**Background**

A rental firm hires out aircraft for aerial survey, patrol and search. Its customers launch from farm tracks and forest clearings, and the units come back wet, scratched and knocked. The firm needs an electric fixed-wing camera drone that its own staff can repair on site. It will take 200 a year.

**Goals**

- Fly for 4 hours on one charge, at a mean draw of no more than 225 W.
- Carry a steerable camera with a clear view ahead and down. Other sensor heads of up to 1.5 kg, with their own stabilisers, must fit in its place.
- Land by itself, undamaged, in a clearing 80 m across between 15 m trees.
- Still be able to land if the main battery fails.
- Let wing panels, propeller blades and control drives be changed in the field with hand tools, without glue.

**Constraints**

- Nominal span 2.8 m, the class that the firm's launchers and permits cover.
- Take-off mass no more than 10.5 kg.
- Taken apart, each piece must lie in a van rack bay of 1.5 x 0.9 x 0.4 m.
- The firm's catapult pulls on a 5 mm cross bar under the belly, reaches 20 m/s in 3 m and then stops dead. The bar must come free by itself.
- The firm's chargers serve six lithium-ion cells in series, 21.6 V nominal.
- Outdoor use from -30 to 40 °C, in rain and snow.
- Making cost of no more than €8,000, with the camera.

The maker has a general workshop for metal, plastics and wood, with electronics assembly. Its suppliers cover castings, forgings, mouldings, extrusions, printed parts, springs, textiles, composite tube and surface treatment.

---

## Loads that the launch and the landing set

1. **Launch.** 20 m/s in 3 m is 20²/(2 x 3) = 67 m/s². At 10.5 kg the hook takes 700 N, and a 4 kg battery pushes aft with 267 N.
2. **Flight.** The wing has 0.83 m², so it carries 124 N/m² and needs a lift coefficient of 0.5 at 20 m/s. I size the spars for 5 g.
3. **Canopy.** It opens at 18 m/s: 198 Pa x 4.5 m² = 900 N, or 86 m/s² at 10.5 kg.

## A shape that packs, and lands between trees

4. **No tail.** A tail about 1.1 m behind the balance point makes a body of some 1.6 m, too long to lie along the rack, so it needs another joint with wires. A swept flying wing needs only two elevons and tip fins. The price is a narrow balance range, about 470 to 500 mm behind the nose (estimate).
5. **Camera in front, propeller behind.** A front propeller would stand in the picture. The 320 mm pusher has folding blades.
6. **Parachute and airbag.** A belly landing over 15 m trees needs 150 m even on a 1:10 glide. The 2.4 m canopy needs no run. A 600 x 260 x 220 mm airbag softens the touchdown.
7. **Battery at the balance point.** The pack runs from 369 to 595 mm, so its middle lies at 482. Boards and airbag go ahead of it, parachute and motor behind.

## Wings that come off with one screw

8. **Spars.** Each panel slides onto a carbon joiner, 22 x 18 mm. At 5 g a panel lifts 239 N, 0.65 m along the spar from the wing box: 155 N m, or 269 MPa in the joiner. The weakest section is the 16 x 14 outer spar where it leaves the inner one, at 284 MPa. Rolled carbon tube with most fibres lengthwise bears about 600 MPa in bending (handbook value), twice this; its supplier must confirm it for these sizes.
9. **Lock.** A pin 130 mm behind the spar stops twist, and one M4 screw holds the panel on. At launch the sweep turns the panel's inertia into a pull of only about 26 N along the joiner. The plugs mate in the same stroke.
10. **Skins.** Laminated skins would be stiffer, but cost hours of hand work on four skins per aircraft. The cost aim decides for ASA sheet, formed to 0.48 mm and backed by routed foam of 50 kg/m³.

## A pod that passes the loads on

11. **Shells and frames.** Two 1.4 mm ASA shells close over 3 mm phenolic frames. The frame behind the battery is aluminium, because it takes the battery's push and the rear bridle.
12. **Hook.** An 8 mm aluminium hook, open aft, lets the bar drop out when the carriage stops. Its tang sits in a nylon keel block between belly and battery tray.
13. **Wing box.** One milled aluminium block joins both joiners and carries the front bridle's mast.
14. **Hatches.** They lap the shells by 4 mm on foam seals. The parachute's is PBT-GF30, since its spring loads it for as long as the canopy is packed; the others are ASA.

## Four hours on six cells in series

15. **Pack.** 6 x 9 cells of 3.6 V and 5 Ah hold 972 Wh, or 4.3 h at 225 W. Eight in parallel give 864 Wh and 3.8 h, which fails.
16. **Safe rail.** A 6.6 V backup battery can feed the autopilot, elevons, latch, release, airbag and motor brake through its own diode.

## What each axis needs

| Axis | Needs | Has |
|---|---|---|
| Propeller | 225 W cruise | 0.7 N m at 8,000 rpm = 586 W |
| Elevon | about 0.37 N m at 30 m/s and 20° (estimate) | 0.3 N m servo x 4/3 = 0.4; about 1.05 at stall |
| Camera roll | about 5 N mm after balancing (estimate) | 100 N mm |
| Camera tilt | 0.36 kg x 5 mm off balance = 18 N mm | 100 N mm |
| Hatch latch | 73 N x 0.3 x 14 mm = 0.31 N m | 0.3 N m running; 0.8 at stall, for one short turn |
| Canopy release | friction of the loaded bolt in fork and ring: 2 x 0.1 x 490 N = 98 N at the opening load (estimate), less on the ground, where it is drawn | 37 N running, 100 N at stall |

The motor turns on two ball bearings. Each blade, 11 g at about 70 mm, pulls with some 540 N; its M3 pivot in double shear sees about 60 MPa. The leads pass through the roll motor's hollow shaft and the tilt axle, and a 6800 bearing carries the far side of the tilt axis.

**Bought:** motors, servos, camera, autopilot, radios, cells, carbon tubes, blades, canopy, airbag, plugs and fasteners.

## Wires and hoses

- The motor's supply leads run along the floor to its controller in the tail; the positive one first passes a removable arming plug in the roof.
- Each wing's harness is laid in before the wing is closed, and ends in plugs and sockets that the covers reach.
- Two hoses join the air probe to the speed sensor under the left root.

## Making, at 200 a year

- **Formed and trimmed:** wing skins, pod shells, window.
- **Moulded, where size or finish repays a tool:** nose, root fairings, hatches, equipment deck, parachute tub, cell holders.
- **Printed in nylon powder:** ribs, bay frames, covers and small brackets. Draft and tools fall away.
- **Routed:** foam cores, phenolic frames and trays, fins. Flat plates need no tool.
- **Milled or turned aluminium:** wing box, gimbal arms, motor mount, propeller hub.
- **Cut sheet and plate:** rear frame, hook, levers, camera cradle.

## Assembly and service

1. Bond spars, ribs, frames and harness between the cores, and close each wing with its upper skin.
2. Build frames, wing box, deck and parachute tub into one skeleton; bond it between the shells.
3. Add hook, fairings and joiners, then boards and autopilot.
4. Slide motor, mount and controller into the tail as one unit.
5. Balance the gimbal, hang it on four rubber bobbins and fit the nose.
6. Pack airbag and parachute, strap in the batteries and shut the hatches.
7. Slide on the wings, then fit the propeller; the arming plug goes in last.

## Check against the brief

| Target | Verdict |
|---|---|
| 4 h at 225 W | Missed at -30 °C, else to be tested: 4.3 h by sums, with little reserve and less in the cold. 4 h take 93% of the pack's energy, which the cells don't give at -30 °C, so a way to keep them warm has to be worked out |
| Camera's view | To be tested at wide zoom. The tilt runs from 10° up to 100° down. The widest picture, 60° x 36°, meets the window up to 33 mm above the axis when tilted 10° up, and 33 mm to each side (estimate, with the rays crossing 30 mm behind the front glass). A window that ended 16 mm up and 27 mm to each side would trim it; this one clears 35 and 36 mm |
| 1.5 kg head | Missed in balance, else to be tested: it hangs on the four bobbins, but moves the balance point to about 450 mm (estimate), ahead of the range in point 4, which the elevons must trim. The battery must sit further aft, and the rear frame and all behind it must move with it, in a longer pod. How far has to be worked out for the heavy head and for the camera, which leaves the point at about 473 mm (estimate) |
| Landing in the clearing | To be tested. Touchdown brings 130 to 195 J, and the weight 103 N x 0.22 m = 23 J more, up to 218 J if the canopy's drag coefficient is at least 1.0. At 4 kPa the bag would take 624 N x 0.22 m = 137 J, and even a soft touchdown would bottom out. So its vents have sprung flaps that open at 9.5 kPa, which is 226 J over 0.7 of the bag's 0.034 m³ (estimate). 195 J is 6.1 m/s, which drives out 0.156 m² x 6.1 m/s = 0.95 m³/s. Two 50 mm vents would pass 0.3 at that pressure and jolt the aircraft; the four of 70 mm pass about 1.15. Drop tests must show that the flaps hold the pressure, and that the aircraft bears the 1.5 kN. A plain flat canopy has a coefficient of only about 0.8, falls at 6.8 m/s and brings 244 J, too much for the bag, so the canopy's shape or size must be settled with its supplier. Its drift in the wind must be worked out against the 80 m |
| Landing without the main battery | To be tested. The recovery's supply is separate, but the backup is switched by hand and can be left on to drain, so the autopilot checks its voltage before arming. It feeds the elevons too, since without them the aircraft would come down where it is. In the glide they take 2 x 2.1 A at their peak, the autopilot with its radios 1.7 and the motor controller 1, which is 6.9 A. Latch and airbag add about 4 for a moment, so the fuse is 10 A; one of 7.5 A could blow. At a mean of 2.5 A, half of the 1.1 Ah, as in the cold, lasts 13 min (estimate). At 6.6 V an elevon has 0.36 N m, and a glide at 20 m/s needs 0.16. The backup's voltage under this load at -30 °C is to be tested |
| Field repair | Met for panels, blades and servos. Each servo comes off by screws and a plug. Its arm and link screws have a nylon locking patch, since thread lock would have to be renewed in the field; a spare servo comes with new ones, as the patch wears |
| Span 2.8 m nominal | Met: 2.81 m over the fins |
| 10.5 kg | Missed with a 1.5 kg head. The aircraft has about 9.8 kg before harness and glue. In that, the cores take 0.00656 m³ x 50 kg/m³ = 0.33 kg; foam of 150 kg/m³ would add 0.7. The glue under the skins takes 1.2 m² x 0.2 mm x 1.1 g/cm³ = 0.26 kg, and harness and other glue some 0.3 kg (estimate), which makes 10.4 kg with the camera. That is only 0.1 kg under the limit, so the first aircraft must be weighed. The heavy head adds 0.6, so another 0.5 kg must come off shells, frames and fittings; where has to be worked out |
| Rack bay | Met: a panel needs 1.33 x 0.73 m and 0.19 m of height, the body 0.96 x 0.55 m and 0.18 m with its blades level |
| Catapult | Met in fit: a 6 mm throat for the 5 mm bar. Its release is to be tested. The propeller's disc reaches about 70 mm below the bar, so the motor may start only once the aircraft is clear of the carriage. The autopilot must be set to lock it until 0.3 s after the push ends, which is 6 m of flight at 20 m/s |
| Six-cell chargers | Met: 21.6 V |
| -30 to 40 °C, rain and snow | Missed in ice, else to be tested. The motor is not sealed, and the air probe has no heater. It needs one, since ice there can stall the aircraft; the heater's power, its supply and its place in the 4 mm tube have to be worked out |
| €8,000 | Not costed; quotes and work times must be summed before release. Formed skins, printed fittings and one servo type in four places serve it |

Two more hazards stay open. The nose has no third roll bearing, so its rim and bobbins must limit a knock; if a knock test harms the roll motor, it needs that bearing. The rear bridle can cross the propeller's disc, so the motor is braked before the hatch opens; if the bridle still catches on the folded blades, its path must change.

## Open points

- The model that follows has no probe heater, and lacks the changes for balance and mass with a 1.5 kg head.
- These three hold up its release, as do the pack's warmth, the canopy's drag and drift, and the costing.

design.py (build123d, millimetres) builds the pieces and their assembly, and ends with product, the parts list, where each made piece names the folder of its shop programs. Its other words: bodies: what moves as one, the first standing still; joins: how the copies of a body hold; joints: a tree, each at 0 in the pose drawn; stops: copies that meet at the end of a range; loops: pins that close a linkage; springs: their two ends; cables: drawn only; order: each copy with the way it comes from, and how far; show: about six seconds of the product at work; yearly: how many are made in a year; spec: the ratings, loads, sizes and flows of such a product; drives: what moves each axis; tools: tool points with their payload; balances: it walks, flies, swims or balances. Part 1 of 5:

FILE: design.py
"""Electric flying wing of 2.8 m span with a camera nose, a pusher propeller and a landing parachute.

x runs toward the left wing tip, y aft from the tip of the nose, z up.
"""

import math
from functools import cache

from build123d import *


DRAFT = 0.7  # degrees, on the moulded pieces

# ---- Wing: a panel's origin is its spar at the root face, its chords lie in z = 0
WING_ROOT, ANHEDRAL, INCIDENCE, SWEEP = (80, 356, 107), 2, 1, 18.5
PANEL, ROOT_CHORD, TIP_CHORD, SPAR_AT = 1318, 385, 200, 0.3
THICKNESS, ROOT_CAMBER, TIP_CAMBER, REFLEX = 0.12, 0.02, 0.002, 0.018  # of the chord; the reflex holds the nose up, and less camber at the tip is the washout
KNEE, LAND = 0.74, 0.98  # the section runs straight from the knee to the land, where the two skins are bonded flat
SKIN, SKIN_SHEET, BOND, SEAM = 0.48, 0.5, 0.2, 0.09  # SEAM: half of the glue line between two formed halves
FILL = SKIN + BOND  # all that is bonded inside the skins lies this far under the surface
CORE_FROM, CORE_TO, WINDOW_R, WINDOW_GAP = 0.025, 0.88, 6, 0.7  # foam core
CORE_WALL, CHANNEL_R, SPAR_BAND = {1: 4, -1: 3}, 7, (17, 11)  # foam under the upper and lower skin, and to each side of the spar at root and tip
NOSE_BAND, HINGE_BAND, TAIL_BAND = 0.055, 0.71, 0.85
LAP_TO, LAP_T = 0.02, 0.3  # lap strip inside the leading edge
RIB_DEEP, RIB_WALL = 12, 1.5
JOINER_D, JOINER_BORE, JOINER_FROM, JOINER_LONG = 22, 18, -73, 275  # along the spar
SPAR_D, SPAR_BORE, SPAR_FROM, SPAR_LONG = 25, 22.1, 5, 560
OUTER_D, OUTER_BORE, OUTER_LONG, BUSH_LONG = 16, 14, 800, 50
SPAR_END, GROOVE_END_R = SPAR_FROM + SPAR_LONG, 10
LEAD_WAYS = (-36, 40)  # the two plugs, from the spar
PLUG_W, PLUG_H, PLUG_LONG, PLUG_NOSE, FLOAT_WALL, FLOAT_T = 9, 20, 6.5, (5, 16, 3.5), 3, 3
CUP_WALL, CUP_WINDOW, CUP_HOLE = 1.5, (6, 17), (21, 31, 4.5)  # each socket's cup, the window for its wires, and its hole in the shell
LOCK_Y, LOCK_X, TONGUE_W, TONGUE_H, TONGUE_LONG, LOCK_SEAT, LEAD_IN = 80, 5.5, 18, 4.2, 13, 8, 2
PIN_Y, PIN_D, PIN_LONG = 130, 6, 20
ROOT_GAP, CUFF, CUFF_GAP, CUFF_LIP, CUFF_HOLE = 0.2, 13, 0.3, 1, 8.5  # the root blend's cuff laps the wing, and its hole lies over the lock screw; its lip and its edge on the pod are as thin as a mould fills
BLEND_EDGE, BLEND_GLUE, BLEND_WALL, BLEND_DEEP, BLEND_PULL = 0.9, 0.2, 1.7, 45, 1.3  # the last draws its conic toward the corner
# Rows of the place on the chord, how far the blend spreads over the pod above the wing and below it, and its upper wall; above, the hatches leave it little room
BLEND = ((0, 24, 24, 1.7), (0.004, 18.5, 25, 1.7), (0.015, 12, 26, 1.7), (0.035, 7.6, 27, 1.7), (0.06, 5.1, 27, 1.7), (0.1, 3.4, 28, 1.7), (0.15, 2.6, 28, 1.7), (0.22, 2.1, 28, 2.4), (0.3, 2.2, 28, 3.8), (0.38, 2.2, 28, 3.8),
         (0.46, 2.6, 28, 2.4), (0.54, 4, 28, 1.7), (0.62, 5.5, 27, 1.7), (0.69, 7, 26, 1.7), (0.74, 8, 25, 1.7), (0.79, 8.5, 24, 1.7), (0.86, 9, 22, 1.7), (0.93, 9.5, 19, 1.7), (0.975, 10, 16, 1.7), (1, 10, 14, 1.7))
JOINER_BOSS, PIN_BOSS, WEB_T = 27, 12, 1.4  # inside the blend
FIN_T, FIN_SCREWS = 2, (-12, 48)
FIN_TOP = ((142, 0), (143, 100), (127, 126), (93, 126), (-20, 13))  # from the spar's line at the tip
COVER_T, COVER_R, COVER_INSET, LEDGE = 1, 5, 4.5, 9
ROOT_PANEL, AERIAL_PANEL = (55.5, -39, 74, 44), (178, 126, 108, 50)  # middle x, y, and size
RECEIVER_PANEL, RECEIVER = (400, 208, 64, 64), (42, 42, 13)  # on top of the left wing, far from the motor's current
PROBE_X, PROBE_D, PROBE_BORE, PROBE_OUT, PROBE_SHANK_D, PROBE_SHANK, BOSS_Z = 86, 4, 3, 60, 6, 26, (-36, 8)
TIP_LONG, TIP_SPIGOT, STATIC_D, STATIC_Z, CHAMBER_END = 4, 4, 1, 32, -32  # static holes 8 diameters behind the tip
AIR_TUBE, PITOT_LONG, STATIC_LONG = (1.5, 1.1), 106, 10
BOX_AT, BOX_W, BOX_L, BOX_TOP, BOX_H, BOX_R, BOX_WALL, BOX_SCREWS = (55.5, -8), 57, 58, -29, 35, 9, 1.5, (42, 42)
BRACKET_END, BRACKET_VENT, CLIP_PITCH, CLIP_Y = 45, (10, 4), 56, (-49, 37)
CLIP_SIZE, CLIP_WALL, RAIL = (14, 8, 5.5), 1.5, (3, 2)  # each clip's width, length and height; the rails' width and height

# ---- Elevon: x along its hinge, z = 0 its underside
HINGE_AT, ELEVON_FROM, ELEVON_LONG, ELEVON_RANGE = 0.78, 570, 720, 20
HINGE_GAP, END_GAP, BEVEL, NOTCH_R = 0.5, 1.5, 30, 2
TAPE_W, TAPE_T = 20, 0.3
LEVER_T, HORN_X, HORN_EYE, HORN_FOOT, HORN_BLOCK = 3, 300, (4, 42), (12, 32), (40, 8.5, 35.5)  # the block's width, front and rear
SERVO_AXIS, ARM_LONG = (-56, 19.5), 31.5  # arm to horn as 3 to 4
SERVO_PANEL, SERVO_DRAIN = (284, -54, 72, 76), (305, -71)
SERVO_SOCKET_AT, SERVO_SOCKET, SERVO_MOUTH_X, SERVO_PLUG = (259.5, -76.5, -13.5), (15, 9, 8), 3.5, (4, 7.4, 11)  # in the wall of the servo's tub
BALL_W, BALL_D, LINK_LONG, ROD_LONG = 5, 6, 17, 40

# ---- Servo: its output turns about z, the top of its case is z = 0
SERVO_T, SERVO_Y, SERVO_H, SERVO_EARS, EAR_Z, EAR_T = 10, (-7.5, 22.5), 32, (-11.5, 26.5), -16, 2
HUB_D, HUB_H, HUB_PITCH = 14, 4, 9

# ---- Pod: rows of y, half width, belly, back and fullness (2 is an ellipse)
POD = [(151.5, 76, 0, 152, 2), (200, 75, 4, 155, 2.05), (260, 73, 11, 160, 2.15), (370, 71, 22, 166, 2.25), (480, 69, 31, 166, 2.25), (600, 64, 41, 161, 2.25),
       (680, 56, 51, 155, 2.2), (740, 46, 61, 149, 2.1), (800, 32, 77, 141, 2), (846, 25, 87, 137, 2), (916, 25, 87, 137, 2)]
POD_FRONT, POD_END = POD[0][0], POD[-1][0]
WALL, SHELL_SHEET, HATCH_GAP, CORNER_R = 1.4, 2, 0.3, 5
LAP, HATCH_T, SEAL_GAP, SEAL_T = 4, 1.4, 2.25, 3  # each top hatch laps the shells all round, on a soft foam strip that is squeezed by a quarter, and by a third where they form thicker
HATCH_CORE = -SEAL_GAP - HATCH_T / 2  # what stands on a hatch's inside reaches this far
LINING = WALL + BOND
STRIP_W, STRIP_T, KEEL_STRIP, TAIL_STRIP = 24, 1, (304, 674), 847  # strips lap the shells' seam from inside
SLEEVE_D, SLEEVE_BORE, SLEEVE_Y, HEAD_HOLE = 47, 44, (848, 914), 6.5  # the metal lining of the tail tube
MAIN_SILL = ((194, 126), (285, 143.5), (352, 143.5), (369, 139), (597, 124))  # y, z of the hatches' lower edges
CHUTE_SILL, BELLY_SILL = ((610, 124), (754, 124)), ((198, 18), (302, 28))
BRIDGE_Y, HATCH_SCREWS, HATCH_SCREW_X = (308, 350), (300, 358), 36
TONGUE_X, TONGUE_T, TONGUE_PLAY, TONGUE_BACK = (40, 52), 2, 0.1, 2.5  # a hatch's two tongues, at its far corners
RIB_T = 1  # at the free edge of a hatch's ribs
MAST_Y, MAST_T, MAST_R, MAST_SCREWS, MAST_EYE, EYE_Z, BRIDLE_Y = 331, 8, 8, (323, 341), 5, 48, 648
VENT_W, VENT_Y, RAMP, INLET_W = 30, (685, 742), (36, 11), 37.6
CONTROLLER_Y, CONTROLLER, CONTROLLER_SEAT, CONTROLLER_LONG, CONTROLLER_PITCH = 801, (28.6, 53, 11.5), 3.5, 39, 47
SPINE_W, SPINE_Z, CRADLE_FOOT, FOOT_SCREWS = 10, (102, 108), 3, 18
FRAME_T, NOSE_FRAME, MAIN_FRAME, KEEL_FRAME, REAR_FRAME, TAIL_FRAME = 3, 183, 362, 434, 598, 766  # front faces
MAIN_FRAME_TOP, KEEL_FRAME_TOP, GROMMET_AT, GROMMET_D = 133, 84, (37, 62), 12
WING_BOX_Z, WING_BOX_ARM, WING_BOX_MOUTH, WING_BOX_SCREWS = (95, 123), 29, -26, (48, 16)
TRAY_W, TRAY_T, TRAY_TAB = 44, 4, 26
LAUNCH_Y, LAUNCH_T, LAUNCH_Z, TANG_W, KEEL_BLOCK = 450, 8, (15, 28.5), 16, (30, 60)  # the launch hook, from its lowest edge to its shoulders
THROAT_Z, THROAT_R, BEAK, HOOK_SHOULDER = 23.5, 3, 14, 10
KEEL_BOSS, TANG_SHORT, GUARD = 22.6, 0.3, (40, 36, 2)  # the hook's seat in the belly, and the plate over its screw
DECK_Z, DECK_T, DECK_W, DECK_SKIRT, BAG_WALL = 62, 1.6, 112, 7, 1
BAG_W, BAG_Y, MAGNET_Y, MAGNET_D, MAGNET_H, KEEPER_T = 74, (214, 286), (206, 294), 15, 15, 2
GUIDE_X, GUIDE_EYES, GUIDE_EYE_D, GUIDE_HOLE_Y, GUIDE_NOTCH = (40, 29), (26, 53.5), 2.5, 604, (3.5, 16)  # the airbag's two guide cords: x and z at the nose frame and the rear frame
BLOWER_Y, BLOWER_SIDE, BLOWER_H, BLOWER_HOLES = 305.2, 40, 15, 16.5
BOARD_Z, BOARD_T, BOARD_CORNER = DECK_Z + 6, 1.6, 3
POWER_BOARD, SERVO_BOARD, BOARD_INSET = (228, 96, 64), (281, 78, 38), 4  # middle y, and size
POWER_PLUGS = {"battery": (22, 17.5), "motor": (-28, 17.5), "blower": (-38, -3), "video": (-38, -11), "gimbal": (-38, -19), "servos": (-3.5, -24.5), "autopilot": (42.5, -14)}
SERVO_PLUGS = {"right": (-24, 12), "left": (-12, 12), "throttle": (0, 12), "release": (12, 12), "latch": (24, 12), "supply": (4, -12), "autopilot": (-15, -14), "backup": (26.5, -12)}
PILOT_Y, PILOT_TRAY, PILOT_POSTS, PILOT_Z = 284, (102, 46), (92, 34), 90
BOBBIN_D, BOBBIN_H, INSERT_SEAT = 10, 8, 5.5
PANEL_X, PANEL_Z, ARMING_Y, SWITCH_Y, NOSE_PLUG_AT = -20, 164.5, 320, 338, (-38.5, 86)
BACKUP_SIZE, BACKUP_Z, BACKUP_STRAP, BACKUP_FUSE = (65, 37, 19), 124, 12, (13, 24, 15)
XT60, XT60_NOSE, XT60_CUP, POLE = (16, 8.6, 15.5), (13.5, 6.5, 8), (4.2, 4.5), 3.6  # XT60: the socket's body, the plug's nose, a solder cup, and half of the poles' pitch

# ---- Nose: its origin is where the roll and tilt axes cross
NOSE_R, NOSE_WALL, NOSE_END, NOSE_PAD_R, NOSE_PAD_W = 76, 2, 74, 73, 9
SLOT_W, SLOT_TOP, SLOT_R, SLOT_END = 70, 34, 12, 54  # the window where it ends under the chin, the height of its top, and its corners; like the nose's cone it has a mould's draft
PANE_INSET, PANE_T, PANE_SHEET, PANE_W, PANE_PULL, PANE_FROM = NOSE_WALL + 0.15, 1.3, 2, 82, 48, 9
RING_Y, RING_T, RING_RIM, ARM_T, ARM_W, ARM_SCREWS = 65, 6, (64.5, 69.5), 6, 22, 13  # gimbal
GIMBAL_D, GIMBAL_H, GIMBAL_BASE_PCD, GIMBAL_BELL_PCD, GIMBAL_SHAFT, GIMBAL_BORE = 47, 25, 30, 20, 12, 8
CAMERA, CRADLE_T, CRADLE_W, CRADLE_L, CRADLE_HUB, CAMERA_SCREWS = (50, 90, 60), 2, 66, 48, 16, (36, 34)
AXLE_FLANGE, AXLE_SHOULDER, BEARING_IN, BEARING_OUT, BEARING_W = 5, 1, 10, 19, 5  # bearing 6800
TILT_RANGE, ROLL_RANGE, OVERRUN, STOP_PIN, STOP_PIN_R = (-10, 100), 110, 5, (3, 10), 14
WEIGHT, WEIGHT_X, WEIGHTS, WEIGHT_SCREWS, WEIGHT_SLOT = (15, 40, 3), -54.5, 6, 12, 2  # they balance the tilt motor about the roll axis
SKIRT_R, SKIRT_LONG, SKIRT_WALL, FINGER_W, FINGER_R, ROLL_STOP = 72, 12, 1.5, 8, 62, (46, -33.5)
ROLL_PLATE_T, BOBBIN_SQUARE, DRIVER_Y, DRIVER_SIDE, DRIVER_SCREWS = 3, 72, 36, 36, 28

# ---- Drive: z of its pieces runs aft from the end of the pod
THRUST_Z, PROP_ANGLE, PROP_R, PROP_PITCH = 112, 2, 160, 229
MOUNT_T, MOUNT_HUB, MOUNT_ARM, MOUNT_THREAD, MOUNT_SCREW_ANGLES = 8, 33, 7.5, 7, (30, 150, 210, 330)
MOTOR_D, MOTOR_LONG, MOTOR_PCD, SHAFT_D, SHAFT_END = 35, 54, 25, 5, 13
ADAPTER_Z, ADAPTER_D, PROP_BORE, SHAFT_FLAT, SET_SCREW_Z = (1, 10, 33), 18, 8, 2, 5.5
BACKPLATE_Z, BACKPLATE_D, STOP_T, STOP_R = (5, 12, 14), (46, 43), 1, 31
YOKE_W, YOKE_T, PIVOT_R, BLADE_ROOT = 15, 9, 24, 8
YOKE_Z = BACKPLATE_Z[1] + STOP_T
SPINNER_LONG, SPINNER_WALL = 30, 1.5
BLADE = ((44, 17, 0.3), (54, 27, 0.17), (68, 31, 0.12), (90, 28, 0.1), (115, 22, 0.09), (140, 14, 0.09), (154, 8, 0.1), (PROP_R, 3, 0.2))  # radius, chord, thickness ratio

# ---- Recovery
FLOOR_Z, FLOOR_RISE, FLOOR_T, WELL_WALL, WELL_TOP, WELL_GAP = 62, 9, 1.2, 1.4, 122, 0.5  # the floor rises aft with the belly
WELL_RIB, WELL_RIB_Y, WELL_GUSSET, DRAIN_Y, DRAIN_D = 1.2, (642, 712), (53.2, 86, 120), 640, 3  # a gusset's x, and its lower and upper edge
BAY_SERVO_Y, BAY_SERVO_Z, LATCH_X, RELEASE_X = 622, 114, 36, -30
HOOK_LONG, LATCH_TURN, CRANK_R, RELEASE_TRAVEL = 14, 60, 8, 10
BOLT_D, BOLT_Y, BOLT_Z, COLLAR_D, COLLAR_T, GROOVE_W = 5, 615, 131.5, 12, 2, 3.1
RELEASE_SPARE, CRANK_PIN_HOLE = 0.9, 2.97
FORK_GAP, FORK_END, FORK_BASE, FORK_Z, FORK_SCREWS = 6, 8, 6, (114, 140), ((-14, 119.5), (2, 119.5))
PACK_ROWS, PACK_R, PACK_SLOPE, PILOT_CHUTE_Z = ((633, 53.8), (690, 47.3), (750, 36.2)), 10, ((708, 150), (750, 124)), 142  # y and half width; y and z
PACK_Y, PLATE_GAP, PLATE_T, EJECT = (PACK_ROWS[0][0], PACK_ROWS[-1][0]), 1, 2, 70
SPRING_Y, SPRING_Z, SPRING_D, SPRING_WIRE, SPRING_COILS, SPRING_FITTED, SPRING_FREE = 682, 67, 37, 2.2, 4.5, 22, 90  # 73 N, 2.5 J
HATCH_PIVOT, HATCH_OPEN, KNUCKLE_D, KNUCKLE_W, LUG_W, LUG_HOLE, HINGE_PIN = (762, 152.5), 181.3, 7.5, 13.4, 4.2, 3.1, (3, 22)  # open, the hatch lies on its back on the tail tube
HINGE_W, CATCH_W, CATCH_T, CATCH_LEDGE = 30, 7, 3.3, 5.5
WEB_Y, WEB_Z, HATCH_FOOT = 626.5, 140, (4, 2.4)  # the web behind the catch, its lower edge, and its foot
BRACE_Z, BRACE_SLOT = (86, 113), 9  # at the latch servo's inner post, with a slot for its ear

# ---- Battery, 6S9P of size 21700: its z runs forward from its rear face
CELL_D, CELL_LONG, CELL_PITCH, BUS_T, CASE_WALL, CASE_END, LID_DEEP = 21.2, 70.4, 22.2, 0.3, 0.5, 1.5, 11.5
HOLDER_WALL, HOLDER_H, HOLDER_BACK, PAPER_T, BUS_EDGE = 0.8, 5, 0.6, 0.4, 6
SEPARATOR_T, SEPARATOR_R, SEPARATOR_END = 0.8, 3, 9
BUS_TAB_W, BUS_TAB_OUT = 6, 10.3  # a plate's tabs stand in the flutes between the outer cells
SENSE_D, SENSE_PITCH, SENSE_CROSS = 0.8, 1.2, (10, 36)  # sense wires, AWG 26 in ETFE; each crosses a cell this far ahead of its plate, clear of holders and straps
BATTERY_Z, STOP_THICK, STRAP_W, STRAP_Y, LOOP_Y = 104, 3, 20, (405, 535), 482
FRONT_STOP, REAR_STOP, MAT, MAT_Y, PACK_SOCKET, LID_LEADS = (16, 24), (56, 30), (40, 60, 3), (400, 545), (15, 38), ((-35, -2), (35, -7))
CORE_TUBE, SHRINK, MONITOR = (21, 19, 212), 0.02, (60, 50, 7)
BATTERY_REAR = REAR_FRAME - STOP_THICK
HOLDER_R = CELL_D / 2 + BOND / 2 + HOLDER_WALL
CASE_R = HOLDER_R + CASE_WALL
LAYER = CELL_LONG + 2 * BUS_T
STACK_TOP = CASE_END + 3 * LAYER
BATTERY_LONG = STACK_TOP + LID_DEEP
SOCKET_FACE = STACK_TOP + 3 + XT60_CUP[1] + XT60[2]
TRAY_Z = BATTERY_Z - CELL_PITCH * math.sqrt(3) - CASE_R - MAT[2]

PITCH = {2: 0.4, 2.5: 0.45, 3: 0.5, 4: 0.7, 5: 0.8, 6: 1, 8: 1.25}  # ISO metric coarse

# ======== Features and places

X, Y, Z = Vector(1, 0, 0), Vector(0, 1, 0), Vector(0, 0, 1)
CUT, CLIP = Mode.SUBTRACT, Mode.INTERSECT
SIDES = (1, -1)


def tan(degrees):
    return math.tan(math.radians(degrees))


def rod(d, z0, z1, mode=Mode.ADD):
    with Locations((0, 0, (z0 + z1) / 2)):
        Cylinder(d / 2, abs(z1 - z0), mode=mode)


def bore(d, z0, z1):
    rod(d, z0, z1, CUT)


def block(x0, x1, y0, y1, z0, z1, mode=Mode.ADD):
    with Locations(((x0 + x1) / 2, (y0 + y1) / 2, (z0 + z1) / 2)):
        Box(abs(x1 - x0), abs(y1 - y0), abs(z1 - z0), mode=mode)


def turned(*corners, mode=Mode.ADD):
    """A round feature about z, from its (radius, z) corners."""
    outline = Wire.make_polygon([(r, 0, z) for r, z in corners])
    add(Solid.revolve(Face(outline), 360, Axis.Z), mode=mode)


def blind_hole(d, deep):
    """A drilled hole down from z = 0, with the drill's point."""
    turned((0, 0.5), (d / 2, 0.5), (d / 2, -deep), (0, -deep - d / 2 / tan(70)), mode=CUT)


def tapped_hole(d, deep):
    """A blind thread down from z = 0, over a tap hole that is three pitches deeper."""
    blind_hole(d - PITCH[d], deep + 3 * PITCH[d])
    bore(d, 0.5, -deep)


def countersink(d):
    """For a flush ISO 10642 head at z = 0."""
    turned((0, 1), (1.12 * d + 0.1, 1), (1.12 * d + 0.1, 0.1), (0, -1.12 * d), mode=CUT)


def funnel(w, h, lead, z, toward):
    """The lead-in of a square mouth at z, which widens toward one end of the z axis."""
    return Solid.make_loft([(Pos(0, 0, at) * oblong(0, 0, w, h, 0, grow)).outer_wire() for at, grow in ((z - toward * lead, 0), (z + toward * lead, 2 * lead))], ruled=True)


def prism(plan, z0, z1, at=Location()):
    """A solid over a flat outline."""
    return at * Solid.extrude(Pos(0, 0, z0) * plan, (0, 0, z1 - z0))


def tapered(plan, z0, z1, at=Location(), draft=DRAFT):
    """A solid that has this outline at z0 and narrows toward z1 by a mould's draft; a negative draft widens it."""
    start = plan.outer_wire()
    end = start.offset_2d(-abs(z1 - z0) * tan(draft), kind=Kind.INTERSECTION)
    return at * Solid.make_loft([Pos(0, 0, z0) * start, Pos(0, 0, z1) * end], ruled=True)


def post(d, z0, z1, mode=Mode.ADD):
    """A moulded boss or a core pin about z, of that diameter at its free end z0."""
    turned((0, z0), (d / 2, z0), (d / 2 + abs(z1 - z0) * tan(DRAFT), z1), (0, z1), mode=mode)


def rounded(corners, r):
    face = Face(Wire.make_polygon([(x, y, 0) for x, y in corners]))
    face = face if face.normal_at().Z > 0 else -face
    return face.fillet_2d(r, face.vertices()) if r else face


def oblong(x, y, w, h, r, grow=0):
    return rounded([(x + i * (w / 2 + grow), y + j * (h / 2 + grow)) for i, j in ((-1, -1), (1, -1), (1, 1), (-1, 1))], r)


def grid(w, h, x=0, y=0):
    return [(x + i * w / 2, y + j * h / 2) for i in SIDES for j in SIDES]


def circle_of(d, count=4, first=45):
    return [(d / 2 * math.cos(a := math.radians(first + 360 * k / count)), d / 2 * math.sin(a)) for k in range(count)]


def facing(point, way, x_dir=None):
    """A place whose z points that way."""
    return Plane(Vector(point), x_dir=x_dir, z_dir=way).location


def reflect(v):
    return Vector(-v.X, v.Y, v.Z)


def mirrored(place):
    """The same place on the right side, for a round piece or one that is mirrored in its own x."""
    p = Plane(place)
    return facing(reflect(p.origin), reflect(p.z_dir), -reflect(p.x_dir))


def flipped(place):
    """The same place on the right side, for a flat piece that is turned over."""
    p = Plane(place)
    return facing(reflect(p.origin), -reflect(p.z_dir), reflect(p.x_dir))


def both(*places, other=mirrored):
    return [*places, *map(other, places)]


def spot(place, *xyz):
    return (place * Pos(*xyz)).position


def way(place):
    return Plane(place).z_dir


def right_hand(part):
    return part.mirror(Plane.YZ)


# ======== The wing's form


def chord(x):
    return ROOT_CHORD + (TIP_CHORD - ROOT_CHORD) * x / PANEL


def chord_y(x, u):
    return x * tan(SWEEP) + (u - SPAR_AT) * chord(x)


def ordinate(u, side, camber, length):
    """Height of the upper (1) or lower (-1) surface: NACA thickness on a reflexed mean line."""
    v = min(u, KNEE)
    half = 5 * THICKNESS * (0.2969 * math.sqrt(v) - 0.126 * v - 0.3516 * v**2 + 0.2843 * v**3 - 0.1036 * v**4)
    t = v / KNEE
    mean = camber * 27 / 4 * t * (1 - t) ** 2 - REFLEX * t * t * (3 - 2 * t)
    return length * (mean + side * half) * max(LAND - u, 0) / (LAND - v) + side * SKIN * t


def foil(x, u, side, inset=0):
    """The point at span x and at u of the chord, inset under the surface."""
    ends = []
    for at, camber in ((0, ROOT_CAMBER), (PANEL, TIP_CAMBER)):
        on = lambda v: Vector(at, chord_y(at, v), ordinate(v, side, camber, chord(at)))
        if u >= KNEE:
            inward = -side * Z
        else:
            inward = side * (on(u + 1e-5) - on(u - 1e-5)).normalized().cross(X) if u else Y
        ends.append(on(u) + inset * inward)
    return ends[0] + (ends[1] - ends[0]) * (x / PANEL)


def foil_edges(x, side, inset=0, to=1):
    steps = [math.sqrt(KNEE) * k / 14 for k in range(15)]
    points = [foil(x, t * t, side, inset) for t in steps[:-1]] + [foil(x, KNEE, side, inset)]
    aft = [foil(x, u, side, inset) for u in ((KNEE, LAND, to) if to > LAND else (KNEE, to))]
    return [Edge.make_spline(points, parameters=steps), *map(Edge.make_line, aft, aft[1:])]


def shut(a, b):
    """Two runs of edges from nose to tail, joined to one outline."""
    ends = ((a[0] @ 0, b[0] @ 0), (a[-1] @ 1, b[-1] @ 1))
    return Wire([*a, *b, *(Edge.make_line(p, q) for p, q in ends if (p - q).length > 1e-6)])


def foil_outline(x, inset, to):
    return shut(foil_edges(x, 1, inset, to), foil_edges(x, -1, inset, to))


@cache
def wing_body(inset, x0=0, x1=PANEL, to=CORE_TO):
    return Solid.make_loft([foil_outline(x, inset, to) for x in (x0, x1)], ruled=True)


def on_skin(x, y, side, inset=0):
    """The place on the skin over x, y, facing outward."""
    u = (y - x * tan(SWEEP)) / chord(x) + SPAR_AT
    here = foil(x, u, side)
    out = side * (foil(x + 1, u, side) - here).cross(foil(x, u + 0.002, side) - foil(x, u - 0.002, side)).normalized()
    return facing(here - inset * out, out)


def aft_plane(side):
    """The flat aft part of a surface, with x along the hinge line."""
    root, outer, tail = foil(ELEVON_FROM, HINGE_AT, side), foil(PANEL, HINGE_AT, side), foil(PANEL, LAND, side)
    return Plane(root, x_dir=outer - root, z_dir=(outer - root).cross(tail - root))


WING = Pos(WING_ROOT) * Rot(0, ANHEDRAL, 0) * Rot(-INCIDENCE, 0, 0)
SPAR_WAY = X.rotate(Axis.Z, SWEEP)
ELEVON = aft_plane(-1).location
HINGE_PLAN = Pos(ELEVON.position.X, ELEVON.position.Y) * Rot(0, 0, math.degrees(math.atan2(aft_plane(-1).x_dir.Y, aft_plane(-1).x_dir.X)))


def along_spar(y=0):
    """A place on the root face, y behind the spar, whose z runs outward beside it."""
    return facing((0, y, 0), SPAR_WAY, Z.cross(SPAR_WAY))


def panel_screws(panel, side, at=Location()):
    """Places on the skin of a cover's four screws."""
    x, y, w, h = panel
    points = [spot(at, a, b, 0) for a, b in grid(w - 2 * COVER_INSET, h - 2 * COVER_INSET, x, y)]
    return [on_skin(p.X, p.Y, side) for p in points]


ROOT_SCREWS, AERIAL_SCREWS = panel_screws(ROOT_PANEL, -1), panel_screws(AERIAL_PANEL, -1)
SERVO_SCREWS, RECEIVER_SCREWS = panel_screws(SERVO_PANEL, 1, HINGE_PLAN), panel_screws(RECEIVER_PANEL, 1)
TUB_DRAIN, TUB_SOCKET = HINGE_PLAN * Pos(*SERVO_DRAIN), HINGE_PLAN * Pos(SERVO_SOCKET_AT)
PROBE = facing((PROBE_X, chord_y(PROBE_X, 0), 0), -Y, X)
STATIC_HOLES = [facing((x, y, STATIC_Z), (x, y, 0)) for x, y in circle_of(PROBE_D)[:2]]
STATIC_PORT = facing((-PROBE_SHANK_D / 2, 0, CHAMBER_END + 2.5), -X)


def elevon_notch(back, r):
    """What the elevon takes out of the wing's plan."""
    return HINGE_PLAN * rounded([(-END_GAP - back, -HINGE_GAP - back), (ELEVON_LONG + END_GAP + back, -HINGE_GAP - back), (ELEVON_LONG + END_GAP + back, 120), (-END_GAP - back, 120)], r)


def bays(side, hand):
    """The framed openings of one skin, each with its plan's place and its screws; hand is 1 on the left wing."""
    if side > 0:
        return [(SERVO_PANEL, HINGE_PLAN, SERVO_SCREWS), *[(RECEIVER_PANEL, Location(), RECEIVER_SCREWS)] * (hand > 0)]
    return [(ROOT_PANEL, Location(), ROOT_SCREWS), *[(AERIAL_PANEL, Location(), AERIAL_SCREWS)] * (hand < 0)]


def skin_openings(side, hand):
    """The openings and the holes (x, y, d) of one skin."""
    openings = [at * oblong(*panel, COVER_R, -LEDGE) for panel, at, _ in bays(side, hand)]
    holes = [(s.position.X, s.position.Y, 4) for _, _, screws in bays(side, hand) for s in screws]
    return openings, [*holes, (LOCK_X, LOCK_Y + LOCK_X * tan(SWEEP), 8.5) if side > 0 else (TUB_DRAIN.position.X, TUB_DRAIN.position.Y, 4)]


def channel_runs(x, side, aft):
    """One of the core's two hollows at root or tip, ahead of the spar or aft of it: the points of its front corner, its floor and its rear corner."""
    band = (SPAR_BAND[x > 0] + CHANNEL_R) / chord(x)
    u0, u1 = (SPAR_AT + band, HINGE_BAND) if aft else (NOSE_BAND, SPAR_AT - band)
    floor = [foil(x, u0 + (u1 - u0) * k / 12, side, FILL + CORE_WALL[side]) for k in range(13)]

    def corner(u, start, toward):
        centre = foil(x, u, side, FILL + CORE_WALL[side] + CHANNEL_R)
        return [start, centre + CHANNEL_R * (start - centre + CHANNEL_R * toward).normalized(), centre + CHANNEL_R * toward]

    return corner(u0, floor[0], -Y)[::-1], floor, corner(u1, floor[-1], Y)


def channel_edges(x, side, aft):
    front, floor, rear = channel_runs(x, side, aft)
    return [Edge.make_three_point_arc(*front), Edge.make_spline(floor, parameters=list(range(13))), Edge.make_three_point_arc(*rear)]


def channel(side, aft):
    def section(x):
        edges = channel_edges(x, side, aft)
        a, b = edges[0] @ 0, edges[-1] @ 1
        corners = [b, Vector(x, b.Y, -15 * side), Vector(x, a.Y, -15 * side), a]
        return Wire([*edges, *map(Edge.make_line, corners, corners[1:])])

    return Solid.make_loft([section(0), section(PANEL)], ruled=True)


def core_plan(side, hand):
    x0, x1 = RIB_DEEP + BOND, PANEL - RIB_DEEP - BOND
    outline = rounded([(x0, chord_y(x0, CORE_FROM)), (x1, chord_y(x1, CORE_FROM)), (x1, chord_y(x1, CORE_TO - 0.005)), (x0, chord_y(x0, CORE_TO - 0.005))], 0)
    framed = [*bays(side, hand), *bays(1, -1) * (side < 0)]  # the servo's tub reaches both skins
    return outline.cut(elevon_notch(1, 4.5), *(at * oblong(*panel, WINDOW_R + 1 + WINDOW_GAP, WINDOW_GAP) for panel, at, _ in framed)).face()


def elevon_corner(x, inset, rear):
    """A point of the elevon's upper surface, inset under it: on the bevel, or where `rear` of height is left."""
    top, frame = aft_plane(1), Plane(ELEVON)
    origin, normal = frame.to_local_coords(top.origin), frame.to_local_coords(frame.origin + top.z_dir)
    height = lambda y: origin.Z - (inset + normal.X * (x - origin.X) + normal.Y * (y - origin.Y)) / normal.Z
    slope = height(1) - height(0)
    y = (rear - height(0)) / slope if rear else (HINGE_GAP + height(0) * tan(BEVEL)) / (1 - slope * tan(BEVEL))
    return Vector(x, y, height(y))


ELEVON_TOP = facing(elevon_corner(0, SKIN_SHEET / 2, 0), Plane(ELEVON).to_local_coords(ELEVON.position + aft_plane(1).z_dir), elevon_corner(1, SKIN_SHEET / 2, 0) - elevon_corner(0, SKIN_SHEET / 2, 0))
WING_SERVO = ELEVON * facing((HORN_X - LEVER_T / 2 - HUB_H, *SERVO_AXIS), X, -Z)
ARM_EYE = (SERVO_AXIS[0], SERVO_AXIS[1] + ARM_LONG)


def ear_seats(face):
    """Places of a servo's two screws, on the side of its ears that looks along x times face."""
    return [facing((face * EAR_T / 2, y, EAR_Z), face * X) for y in SERVO_EARS]


# ======== The pod's form


def pod_row(y):
    """Half width, belly, back and fullness at y, on curves through the rows that never overshoot them."""
    rates = [[(q - p) / (b[0] - a[0]) for p, q in zip(a, b)] for a, b in zip(POD, POD[1:])]
    slopes = [rates[0], *([2 * p * q / (p + q) if p * q > 0 else 0 for p, q in zip(a, b)] for a, b in zip(rates, rates[1:])), rates[-1]]
    k = min(max(sum(row[0] <= y for row in POD) - 1, 0), len(POD) - 2)
    step = POD[k + 1][0] - POD[k][0]
    t = (y - POD[k][0]) / step
    return [(1 + 2 * t) * (1 - t) ** 2 * a + t * (1 - t) ** 2 * step * p + t * t * (3 - 2 * t) * b + t * t * (t - 1) * step * q for a, b, p, q in zip(POD[k], POD[k + 1], slopes[k], slopes[k + 1])][1:]


def pod_size(y, inset=0):
    here, ahead, behind = pod_row(y), pod_row(y - 1), pod_row(y + 1)
    return [v + sign * inset * math.hypot(1, (b - a) / 2) for v, a, b, sign in zip(here, ahead, behind, (-1, 1, -1, 0))]


def half_width(y, z, inset=0):
    half, belly, back, n = pod_size(y, inset)
    return half * (1 - abs((2 * z - belly - back) / (back - belly)) ** n) ** (1 / n)


def skin_z(x, y, side, inset=0):
    """Height of the back (1) or the belly (-1) over x, y."""
    half, belly, back, n = pod_size(y, inset)
    return (belly + back + side * (back - belly) * (1 - abs(x / half) ** n) ** (1 / n)) / 2


def pod_arc(y, inset, side):
    """Half of the section, from the back round one side to the belly."""
    half, belly, back, n = pod_size(y, inset)
    points = []
    for k in range(13):
        s, c = math.sin(k * math.pi / 12), math.cos(k * math.pi / 12)
        r = (abs(s) ** n + abs(c) ** n) ** (-1 / n)
        points.append(Vector(side * half * r * s, y, (belly + back) / 2 + (back - belly) / 2 * r * c))
    return Edge.make_spline(points, [side * half * math.pi / 12 * X, -side * half * math.pi / 12 * X], parameters=list(range(13)), scale=False)


def pod_section(y, inset, whole=True):
    arc = pod_arc(y, inset, 1)
    if whole:
        return Wire([arc, pod_arc(y, inset, -1)])
    corners = [arc @ 0, arc @ 0 - 3 * X, arc @ 1 - 3 * X, arc @ 1]
    return Wire([arc, *map(Edge.make_line, corners, corners[1:])])


@cache
def pod_body(inset, y0=POD_FRONT, y1=POD_END, whole=True):
    """The pod's solid, inset under its surface; or its left half, which reaches a little past the middle."""
    count = max(round((y1 - y0) / 22), 3)
    stations = [y0 + (y1 - y0) * k / count for k in range(count + 1)]
    if y1 >= POD_END:
        stations += [(a + b) / 2 for a, b in zip(stations, stations[1:]) if a > POD[-3][0] - 20]  # closer where the cone runs into the tail tube
    return Solid.make_loft([pod_section(y, inset, whole) for y in sorted(stations)])


SIDE_VIEW = Plane.YZ.location


def sill_plan(sill, up, r, grow=0):
    """An opening seen from the side: all above (or below) its sill."""
    far = 220 if up else -50
    outline = rounded([*sill, (sill[-1][0], far), (sill[0][0], far)], 0)
    outline = outline.fillet_2d(r, [v for v in outline.vertices() if v.Y != far and v.X in (sill[0][0], sill[-1][0])])
    return Face(outline.outer_wire().offset_2d(grow)) if grow else outline


def shell_openings():
    return [sill_plan(MAIN_SILL, True, CORNER_R), sill_plan(CHUTE_SILL, True, CORNER_R), sill_plan(BELLY_SILL, False, CORNER_R)]


def shell_holes():
    """The holes for the joiner and the two sockets' cups, seen from the side."""
    joiner, *cups = ((round(p.Y, 1), round(p.Z, 1)) for p in (spot(WING * along_spar(y), 0, 0, z) for y, z in ((0, -12), *((y, -9) for y in LEAD_WAYS))))
    return [Pos(joiner) * Face(Wire.make_circle(JOINER_D / 2 + 2)), *(oblong(*at, *CUP_HOLE) for at in cups)]


def belly_place(y0, y1):
    """On the belly between two stations: y along it, z inward."""
    a, b = (Vector(0, y, pod_row(y)[1]) for y in (y0, y1))
    return facing((a + b) / 2, X.cross(b - a), X)


VENT = belly_place(*VENT_Y)
VENT_LONG, VENT_END_R, VENT_AXIS = VENT_Y[1] - VENT_Y[0], 10, -3.5
DRAIN = facing((0, DRAIN_Y, pod_row(DRAIN_Y)[1] - 2), -Z)
TAIL = facing((0, POD_END, THRUST_Z), Y, X)
MOUNT = TAIL * Pos(0, 0, -MOTOR_LONG)
MOUNT_SCREWS = [MOUNT * Rot(0, 0, a) * facing((SLEEVE_D / 2, 0, -MOUNT_T / 2), X) for a in MOUNT_SCREW_ANGLES]
GUIDE_HOLE = facing((GUIDE_X[1], GUIDE_HOLE_Y, skin_z(GUIDE_X[1], GUIDE_HOLE_Y, -1)), (0.35, 0, -1))
SPAR = WING * along_spar()
NOSE = Pos(0, NOSE_R, NOSE_R)


def vent_plan():
    """The belly opening from the side: its ends are the disc cutter's arcs."""
    return VENT * Plane.YZ.location * oblong(0, VENT_AXIS, VENT_LONG + 4.5, 2 * VENT_END_R + 0.02, VENT_END_R)


def frame_place(y):
    """A frame's own x and y are the pod's x and z; its z runs forward from its rear face."""
    return facing((0, y + FRAME_T, 0), -Y, X)


# ======== Wing pieces


def wing_skin(side, hand):
    openings, holes = skin_openings(side, hand)
    with BuildPart() as skin:
        add(Solid.make_loft([shut(foil_edges(x, side), foil_edges(x, side, SKIN)) for x in (0, PANEL - SEAM)], ruled=True))
        block(-1, PANEL + 1, -ROOT_CHORD, PANEL, -side, side * SEAM, CUT)
        for plan in (elevon_notch(0, NOTCH_R), *openings):
            add(prism(plan, -40, 40), mode=CUT)
        for x, y, d in holes:
            with Locations((x, y)):
                bore(d, -40, 40)
        if hand > 0:
            with Locations(PROBE):
                bore(PROBE_SHANK_D + 0.3, 5, -10)
    return skin.part if hand > 0 else right_hand(skin.part)


def wing_core(side, hand):
    """A foam wall that backs the whole skin, with a web round the spar; the leads lie in its hollows."""
    with BuildPart() as core:
        add(prism(core_plan(side, hand), 0, 40 * side))
        add(wing_body(FILL), mode=CLIP)
        for aft in (False, True):
            add(channel(side, aft), mode=CUT)
        with BuildPart(mode=CUT) as groove:
            with Locations(along_spar()):
                rod(SPAR_D + BOND, -20, SPAR_END + GROOVE_END_R)
            fillet(groove.edges().filter_by(GeomType.CIRCLE).sort_by(Axis.X)[-1], GROOVE_END_R)
        with Locations(along_spar()):
            bore(OUTER_D + BOND, 0, 1.1 * PANEL)
        if hand > 0:
            with Locations(PROBE):
                bore(PROBE_SHANK_D + BOND, 5, -PROBE_SHANK)
    return core.part if hand > 0 else right_hand(core.part)


def make_left_upper_skin():
    return wing_skin(1, 1)


def make_left_lower_skin():
    return wing_skin(-1, 1)


def make_right_upper_skin():
    return wing_skin(1, -1)


def make_right_lower_skin():
    return wing_skin(-1, -1)


def make_left_upper_core():
    return wing_core(1, 1)


def make_left_lower_core():
    return wing_core(-1, 1)


def make_right_upper_core():
    return wing_core(1, -1)


def make_right_lower_core():
    return wing_core(-1, -1)


def lap_strip(hand):
    """Both skins are bonded over it at the leading edge."""
    def section(x):
        turns = [k / 4 for k in range(-4, 5)]
        outer, inner = (Edge.make_spline([foil(x, LAP_TO * t * t, 1 if t >= 0 else -1, SKIN + BOND / 2 + inset) for t in turns], parameters=turns) for inset in (0, LAP_T))
        return shut([outer], [inner])

    with BuildPart() as strip:
        add(Solid.make_loft([section(RIB_DEEP + BOND), section(PANEL - RIB_DEEP - BOND)], ruled=True))
        if hand > 0:
            with Locations(PROBE):
                bore(PROBE_SHANK_D + 0.3, 5, -10)
    return strip.part if hand > 0 else right_hand(strip.part)


def make_left_lap_strip():
    return lap_strip(1)


def make_right_lap_strip():
    return lap_strip(-1)


def make_spar_bush():
    """Steps the inner spar down to the outer one; both bonded."""
    inner, outer = (OUTER_D + 0.1) / 2, JOINER_D / 2
    with BuildPart() as bush:
        turned((inner + 0.5, 0), (outer - 0.5, 0), (outer, 0.5), (outer, BUSH_LONG - 0.5), (outer - 0.5, BUSH_LONG), (inner + 0.5, BUSH_LONG), (inner, BUSH_LONG - 0.5), (inner, 0.5))
    return bush.part


def root_bosses():
    """Solid lands of the wing joint, round the spar, plugs, lock and pin."""
    with BuildPart() as bosses:
        for y, w in ((0, SPAR_D + 6), (LOCK_Y, TONGUE_W + 8), (PIN_Y, PIN_D + 7)):
            with Locations(along_spar(y)):
                block(-w / 2, w / 2, -40, 40, -60, 40)
        for y in LEAD_WAYS:
            with Locations(along_spar(y)):
                block(-PLUG_W / 2 - FLOAT_WALL - 2, PLUG_W / 2 + FLOAT_WALL + 2, -PLUG_H / 2 - FLOAT_WALL - 2, PLUG_H / 2 + FLOAT_WALL + 2, -60, 40)
    return bosses.part


def plug_ways(room, to, start=-50):
    with Locations(*(along_spar(y) for y in LEAD_WAYS)):
        block(-PLUG_W / 2 - room, PLUG_W / 2 + room, -PLUG_H / 2 - room, PLUG_H / 2 + room, start, to, CUT)


def make_socket_mount():
    """Lets a wing's socket float sideways by a millimetre on its cup's floor, so that its plug finds it."""
    with BuildPart() as mount:
        with BuildSketch():
            Rectangle(PLUG_W + 2 * FLOAT_WALL, PLUG_H + 2 * FLOAT_WALL)
            RectangleRounded(PLUG_W, PLUG_H, 1, mode=CUT)
        extrude(amount=FLOAT_T / 2, both=True)
    return mount.part


LOCK = Pos(LOCK_X, LOCK_Y + LOCK_X * tan(SWEEP))


@cache
def make_left_root_rib():
    with BuildPart() as rib:
        add(wing_body(FILL, 0, RIB_DEEP))
        add(wing_body(FILL + RIB_WALL, RIB_WALL, RIB_DEEP + 1, TAIL_BAND).cut(root_bosses()), mode=CUT)
        with Locations(along_spar()):
            bore(JOINER_D + 0.3, -20, 30)
            bore(SPAR_D + BOND, SPAR_FROM, 30)
        with Locations(along_spar(PIN_Y)):
            bore(PIN_D + 0.1, -20, PIN_LONG / 2)
        with Locations(along_spar(LOCK_Y)):
            block(-TONGUE_W / 2 - 0.3, TONGUE_W / 2 + 0.3, -TONGUE_H / 2 - 0.4, TONGUE_H / 2 + 0.05, -20, 30, CUT)
        with Locations(facing((0, LOCK_Y, -0.2), X, Y)):
            add(funnel(TONGUE_W + 1, TONGUE_H + 0.4, LEAD_IN * 0.75, 0, -1), mode=CUT)
        with Locations(LOCK):
            bore(4.5, 0, 40)
            bore(8, LOCK_SEAT, 40)
        plug_ways(0.1, 30)
        plug_ways(FLOAT_WALL + 0.4, 0)
    return rib.part


def make_right_root_rib():
    return right_hand(make_left_root_rib())


FIN_SEATS = [facing((PANEL, chord_y(PANEL, SPAR_AT) + y, 0), X) for y in FIN_SCREWS]


@cache
def make_left_tip_rib():
    with BuildPart() as rib:
        add(wing_body(FILL, PANEL - RIB_DEEP, PANEL))
        add(wing_body(FILL + RIB_WALL, PANEL - RIB_DEEP - 1, PANEL - RIB_WALL, KNEE + 0.05), mode=CUT)
        with Locations(*FIN_SEATS):
            rod(9, -1, -RIB_DEEP + 2)
            bore(4, 0, -8)
    return rib.part


def make_right_tip_rib():
    return right_hand(make_left_tip_rib())


def make_tip_fin():
    """End plate and fin in one."""
    section = lambda u, side: (chord_y(PANEL, u) - chord_y(PANEL, SPAR_AT), foil(PANEL, u, side).Z)
    with BuildPart() as fin:
        with BuildSketch():
            with BuildLine():
                nose = Spline(FIN_TOP[-1], *(section(u, 1) for u in (0.1, 0.04, 0.01, 0)), *(section(u, -1) for u in (0.01, 0.04, 0.1, 0.2, 0.35, 0.55, KNEE)))
                Polyline(nose @ 1, *FIN_TOP)
            make_face()
            with Locations(*((y, 0) for y in FIN_SCREWS)):
                Circle(3.4 / 2, mode=CUT)
        extrude(amount=FIN_T / 2, both=True)
    return fin.part

def skin_layer(plan, side, outer, inner):
    """A plate that follows the skin, between two depths under it."""
    return prism(plan, 0, 60 * side).intersect(wing_body(outer)).solid().cut(wing_body(inner)).solid()


def insert_bosses(seats):
    with Locations(*seats):
        rod(7, -FILL - 0.8, -FILL - 6.5)
        bore(3.5, 1, -FILL - 7)


def bay_frame(panel, seats, side=-1):
    """Bonded inside a skin, round an opening; it takes the cover's screws."""
    with BuildPart() as frame:
        add(skin_layer(oblong(*panel, WINDOW_R + 1), side, FILL, FILL + 2.5))
        add(prism(oblong(*panel, COVER_R, -LEDGE), -40, 40), mode=CUT)
        insert_bosses(seats)
    return frame.part


def bay_cover(plan, side, seats):
    with BuildPart() as cover:
        add(skin_layer(plan, side, -COVER_T - 0.05, -0.05))
        with Locations(*seats):
            bore(2.9, -2, 3)
    return cover.part


def make_left_bay_frame():
    """Its saddle holds the rear of the air probe's boss."""
    front = ROOT_PANEL[1] - ROOT_PANEL[3] / 2
    with BuildPart() as frame:
        block(PROBE_X - 7, PROBE_X + 4, front + 1, front + 4.5, -30, 0)
        add(wing_body(FILL + 2), mode=CLIP)
        add(bay_frame(ROOT_PANEL, ROOT_SCREWS))
        with Locations(*ROOT_SCREWS):
            bore(3.5, 1, -FILL - 7)
        with Locations(PROBE):
            bore(PROBE_SHANK_D + BOND, 0, BOSS_Z[0])
    return frame.part


def make_right_bay_frame():
    return right_hand(bay_frame(ROOT_PANEL, ROOT_SCREWS))


def make_receiver_frame():
    return bay_frame(RECEIVER_PANEL, RECEIVER_SCREWS, 1)


def make_aerial_frame():
    return right_hand(bay_frame(AERIAL_PANEL, AERIAL_SCREWS))


SENSOR = on_skin(ROOT_PANEL[0] - 4, ROOT_PANEL[1], -1, 2.5) * Rot(180, 0, 0)
AERIAL = on_skin(*AERIAL_PANEL[:2], -1, 1)
SATELLITE = on_skin(*RECEIVER_PANEL[:2], 1, 1.5)
SENSOR, AERIAL, SATELLITE = (facing(p.position, s * way(p), X - way(p) * way(p).X) for p, s in ((SENSOR, 1), (AERIAL, -1), (SATELLITE, -1)))


def make_sensor_cover():
    with BuildPart() as cover:
        add(bay_cover(oblong(*ROOT_PANEL, COVER_R), -1, ROOT_SCREWS))
        with Locations(SENSOR):
            block(-10, 10, -7, 7, -2.9, 0)  # seat of the airspeed sensor
    return cover.part


def make_aerial_cover():
    with BuildPart() as cover:
        add(bay_cover(oblong(*AERIAL_PANEL, COVER_R), -1, AERIAL_SCREWS))
        with Locations(AERIAL):
            block(-30, 30, -8, 8, -1.5, 0)  # seat of the aerial
    return right_hand(cover.part)


def make_receiver_cover():
    with BuildPart() as cover:
        add(bay_cover(oblong(*RECEIVER_PANEL, COVER_R), 1, RECEIVER_SCREWS))
        with Locations(SATELLITE):
            rod(24, -1.9, 0)  # seat of the satellite receiver
    return cover.part


BOX = Pos(*BOX_AT, BOX_TOP)


def clip_seat(x, y):
    """On the bracket's plate; its y looks forward."""
    seat = on_skin(x, y, -1, -COVER_T - 0.05)
    return facing(seat.position, way(seat), X - way(seat) * way(seat).X)


def make_box_bracket():
    """Closes the right root bay and carries the underwing box. Two rails stiffen its plate and end in four raised clips; the front pair hoods the bay's vents."""
    (x, y, w, h), (wide, long, high) = ROOT_PANEL, CLIP_SIZE
    front, rails = y - h / 2, [x + side * CLIP_PITCH / 2 for side in SIDES]
    with BuildPart() as clip:
        add(prism(oblong(0, 0, wide, long, 2), -0.6, high))
        fillet(clip.edges().group_by(Axis.Z)[-1], 1.2)
    with BuildPart() as bracket:
        add(prism(oblong(*BOX_AT, BOX_W, BOX_L, BOX_R), BOX_TOP, -8))
        add(wing_body(-0.5), mode=CUT)
        add(prism(oblong(*BOX_AT, BOX_W - 22, BOX_L - 4, 4), BOX_TOP + 2, 0), mode=CUT)
        add(bay_cover(oblong(x, (front + BRACKET_END) / 2, w, BRACKET_END - front, COVER_R), -1, ROOT_SCREWS))
        for at in rails:
            add(skin_layer(oblong(at, sum(CLIP_Y) / 2, RAIL[0], CLIP_Y[1] - CLIP_Y[0] - long + 1, 0), -1, -COVER_T - RAIL[1], -0.4))
        for at, clip_y, turn in ((at, *clip_at) for at in rails for clip_at in zip(CLIP_Y, (0, 180))):
            with Locations(clip_seat(at, clip_y) * Rot(0, 0, turn)):
                add(clip.part)
                block(CLIP_WALL - wide / 2, wide / 2 - CLIP_WALL, CLIP_WALL - long / 2, long / 2 + 0.5, 0, high - CLIP_WALL, CUT)  # its mouth looks away from the box
        for at in rails:
            add(prism(oblong(0, 0.5, *BRACKET_VENT, 1.9), -3, 1, clip_seat(at, CLIP_Y[0])), mode=CUT)
        with Locations(BOX):
            with Locations(*grid(*BOX_SCREWS)):
                bore(3.5, 0, 6)
            with Locations((0, -BOX_L / 2 + 7)):
                bore(7, 0, 25)  # cable way
    return right_hand(bracket.part)


def make_underwing_box():
    with BuildPart() as box:
        with BuildSketch():
            RectangleRounded(BOX_W, BOX_L, BOX_R)
        extrude(amount=-BOX_H)
        fillet(box.edges().group_by(Axis.Z)[0], BOX_R - 4)
        with BuildPart(mode=CUT) as room:
            add(prism(oblong(0, 0, BOX_W, BOX_L, BOX_R - BOX_WALL, -BOX_WALL), BOX_WALL - BOX_H, 1))
            fillet(room.edges().group_by(Axis.Z)[0], BOX_R - 4 - BOX_WALL)
            for x, y in grid(*BOX_SCREWS):
                add(prism(oblong(x * 1.25, y * 1.25, 18.5, 18.5, 4), -BOX_H, 2), mode=CUT)  # a screw's corner post
        with Locations(*grid(*BOX_SCREWS)):
            bore(2.9, 0, -3)
            bore(5.5, -2, -BOX_H)
        with Locations(*((0, 0, z) for z in (-8, -13, -18))):
            block(-8, 8, -BOX_L, BOX_L, -1, 1, CUT)  # the radio's cooling air, in at the front and out at the rear
    return box.part


def make_air_probe():
    """The outer tube: its four holes take the static pressure."""
    with BuildPart() as probe:
        add(Pos(0, 0, -PROBE_SHANK) * tube(PROBE_D, PROBE_BORE, PROBE_SHANK + PROBE_OUT))
        with Locations(*STATIC_HOLES):
            bore(STATIC_D, 0, -PROBE_D)
    return probe.part


def make_probe_tip():
    """Closes the outer tube round the pitot tube."""
    r, spigot, hole = PROBE_D / 2, PROBE_BORE / 2 - 0.02, AIR_TUBE[0] / 2 + 0.025
    with BuildPart() as tip:
        turned((hole, TIP_LONG), (r - 0.7, TIP_LONG), (r, 1), (r, 0), (spigot, 0), (spigot, -TIP_SPIGOT), (hole, -TIP_SPIGOT))
    return tip.part


def make_probe_boss():
    """The static pressure leaves its chamber by the side; the pitot tube passes out through its rear."""
    (rear, front), r, outer = BOSS_Z, PROBE_D / 2, PROBE_SHANK_D / 2
    with BuildPart() as boss:
        turned((0, front), (r + 0.4, front), (outer, front - 4), (outer, rear), (0, rear))
        with Locations((0, 0, front)):
            blind_hole(PROBE_D + 0.1, front - CHAMBER_END)
        bore(AIR_TUBE[0] + 0.05, rear, CHAMBER_END)
        with Locations(STATIC_PORT):
            bore(AIR_TUBE[0] + 0.05, 0, -outer)
    return boss.part
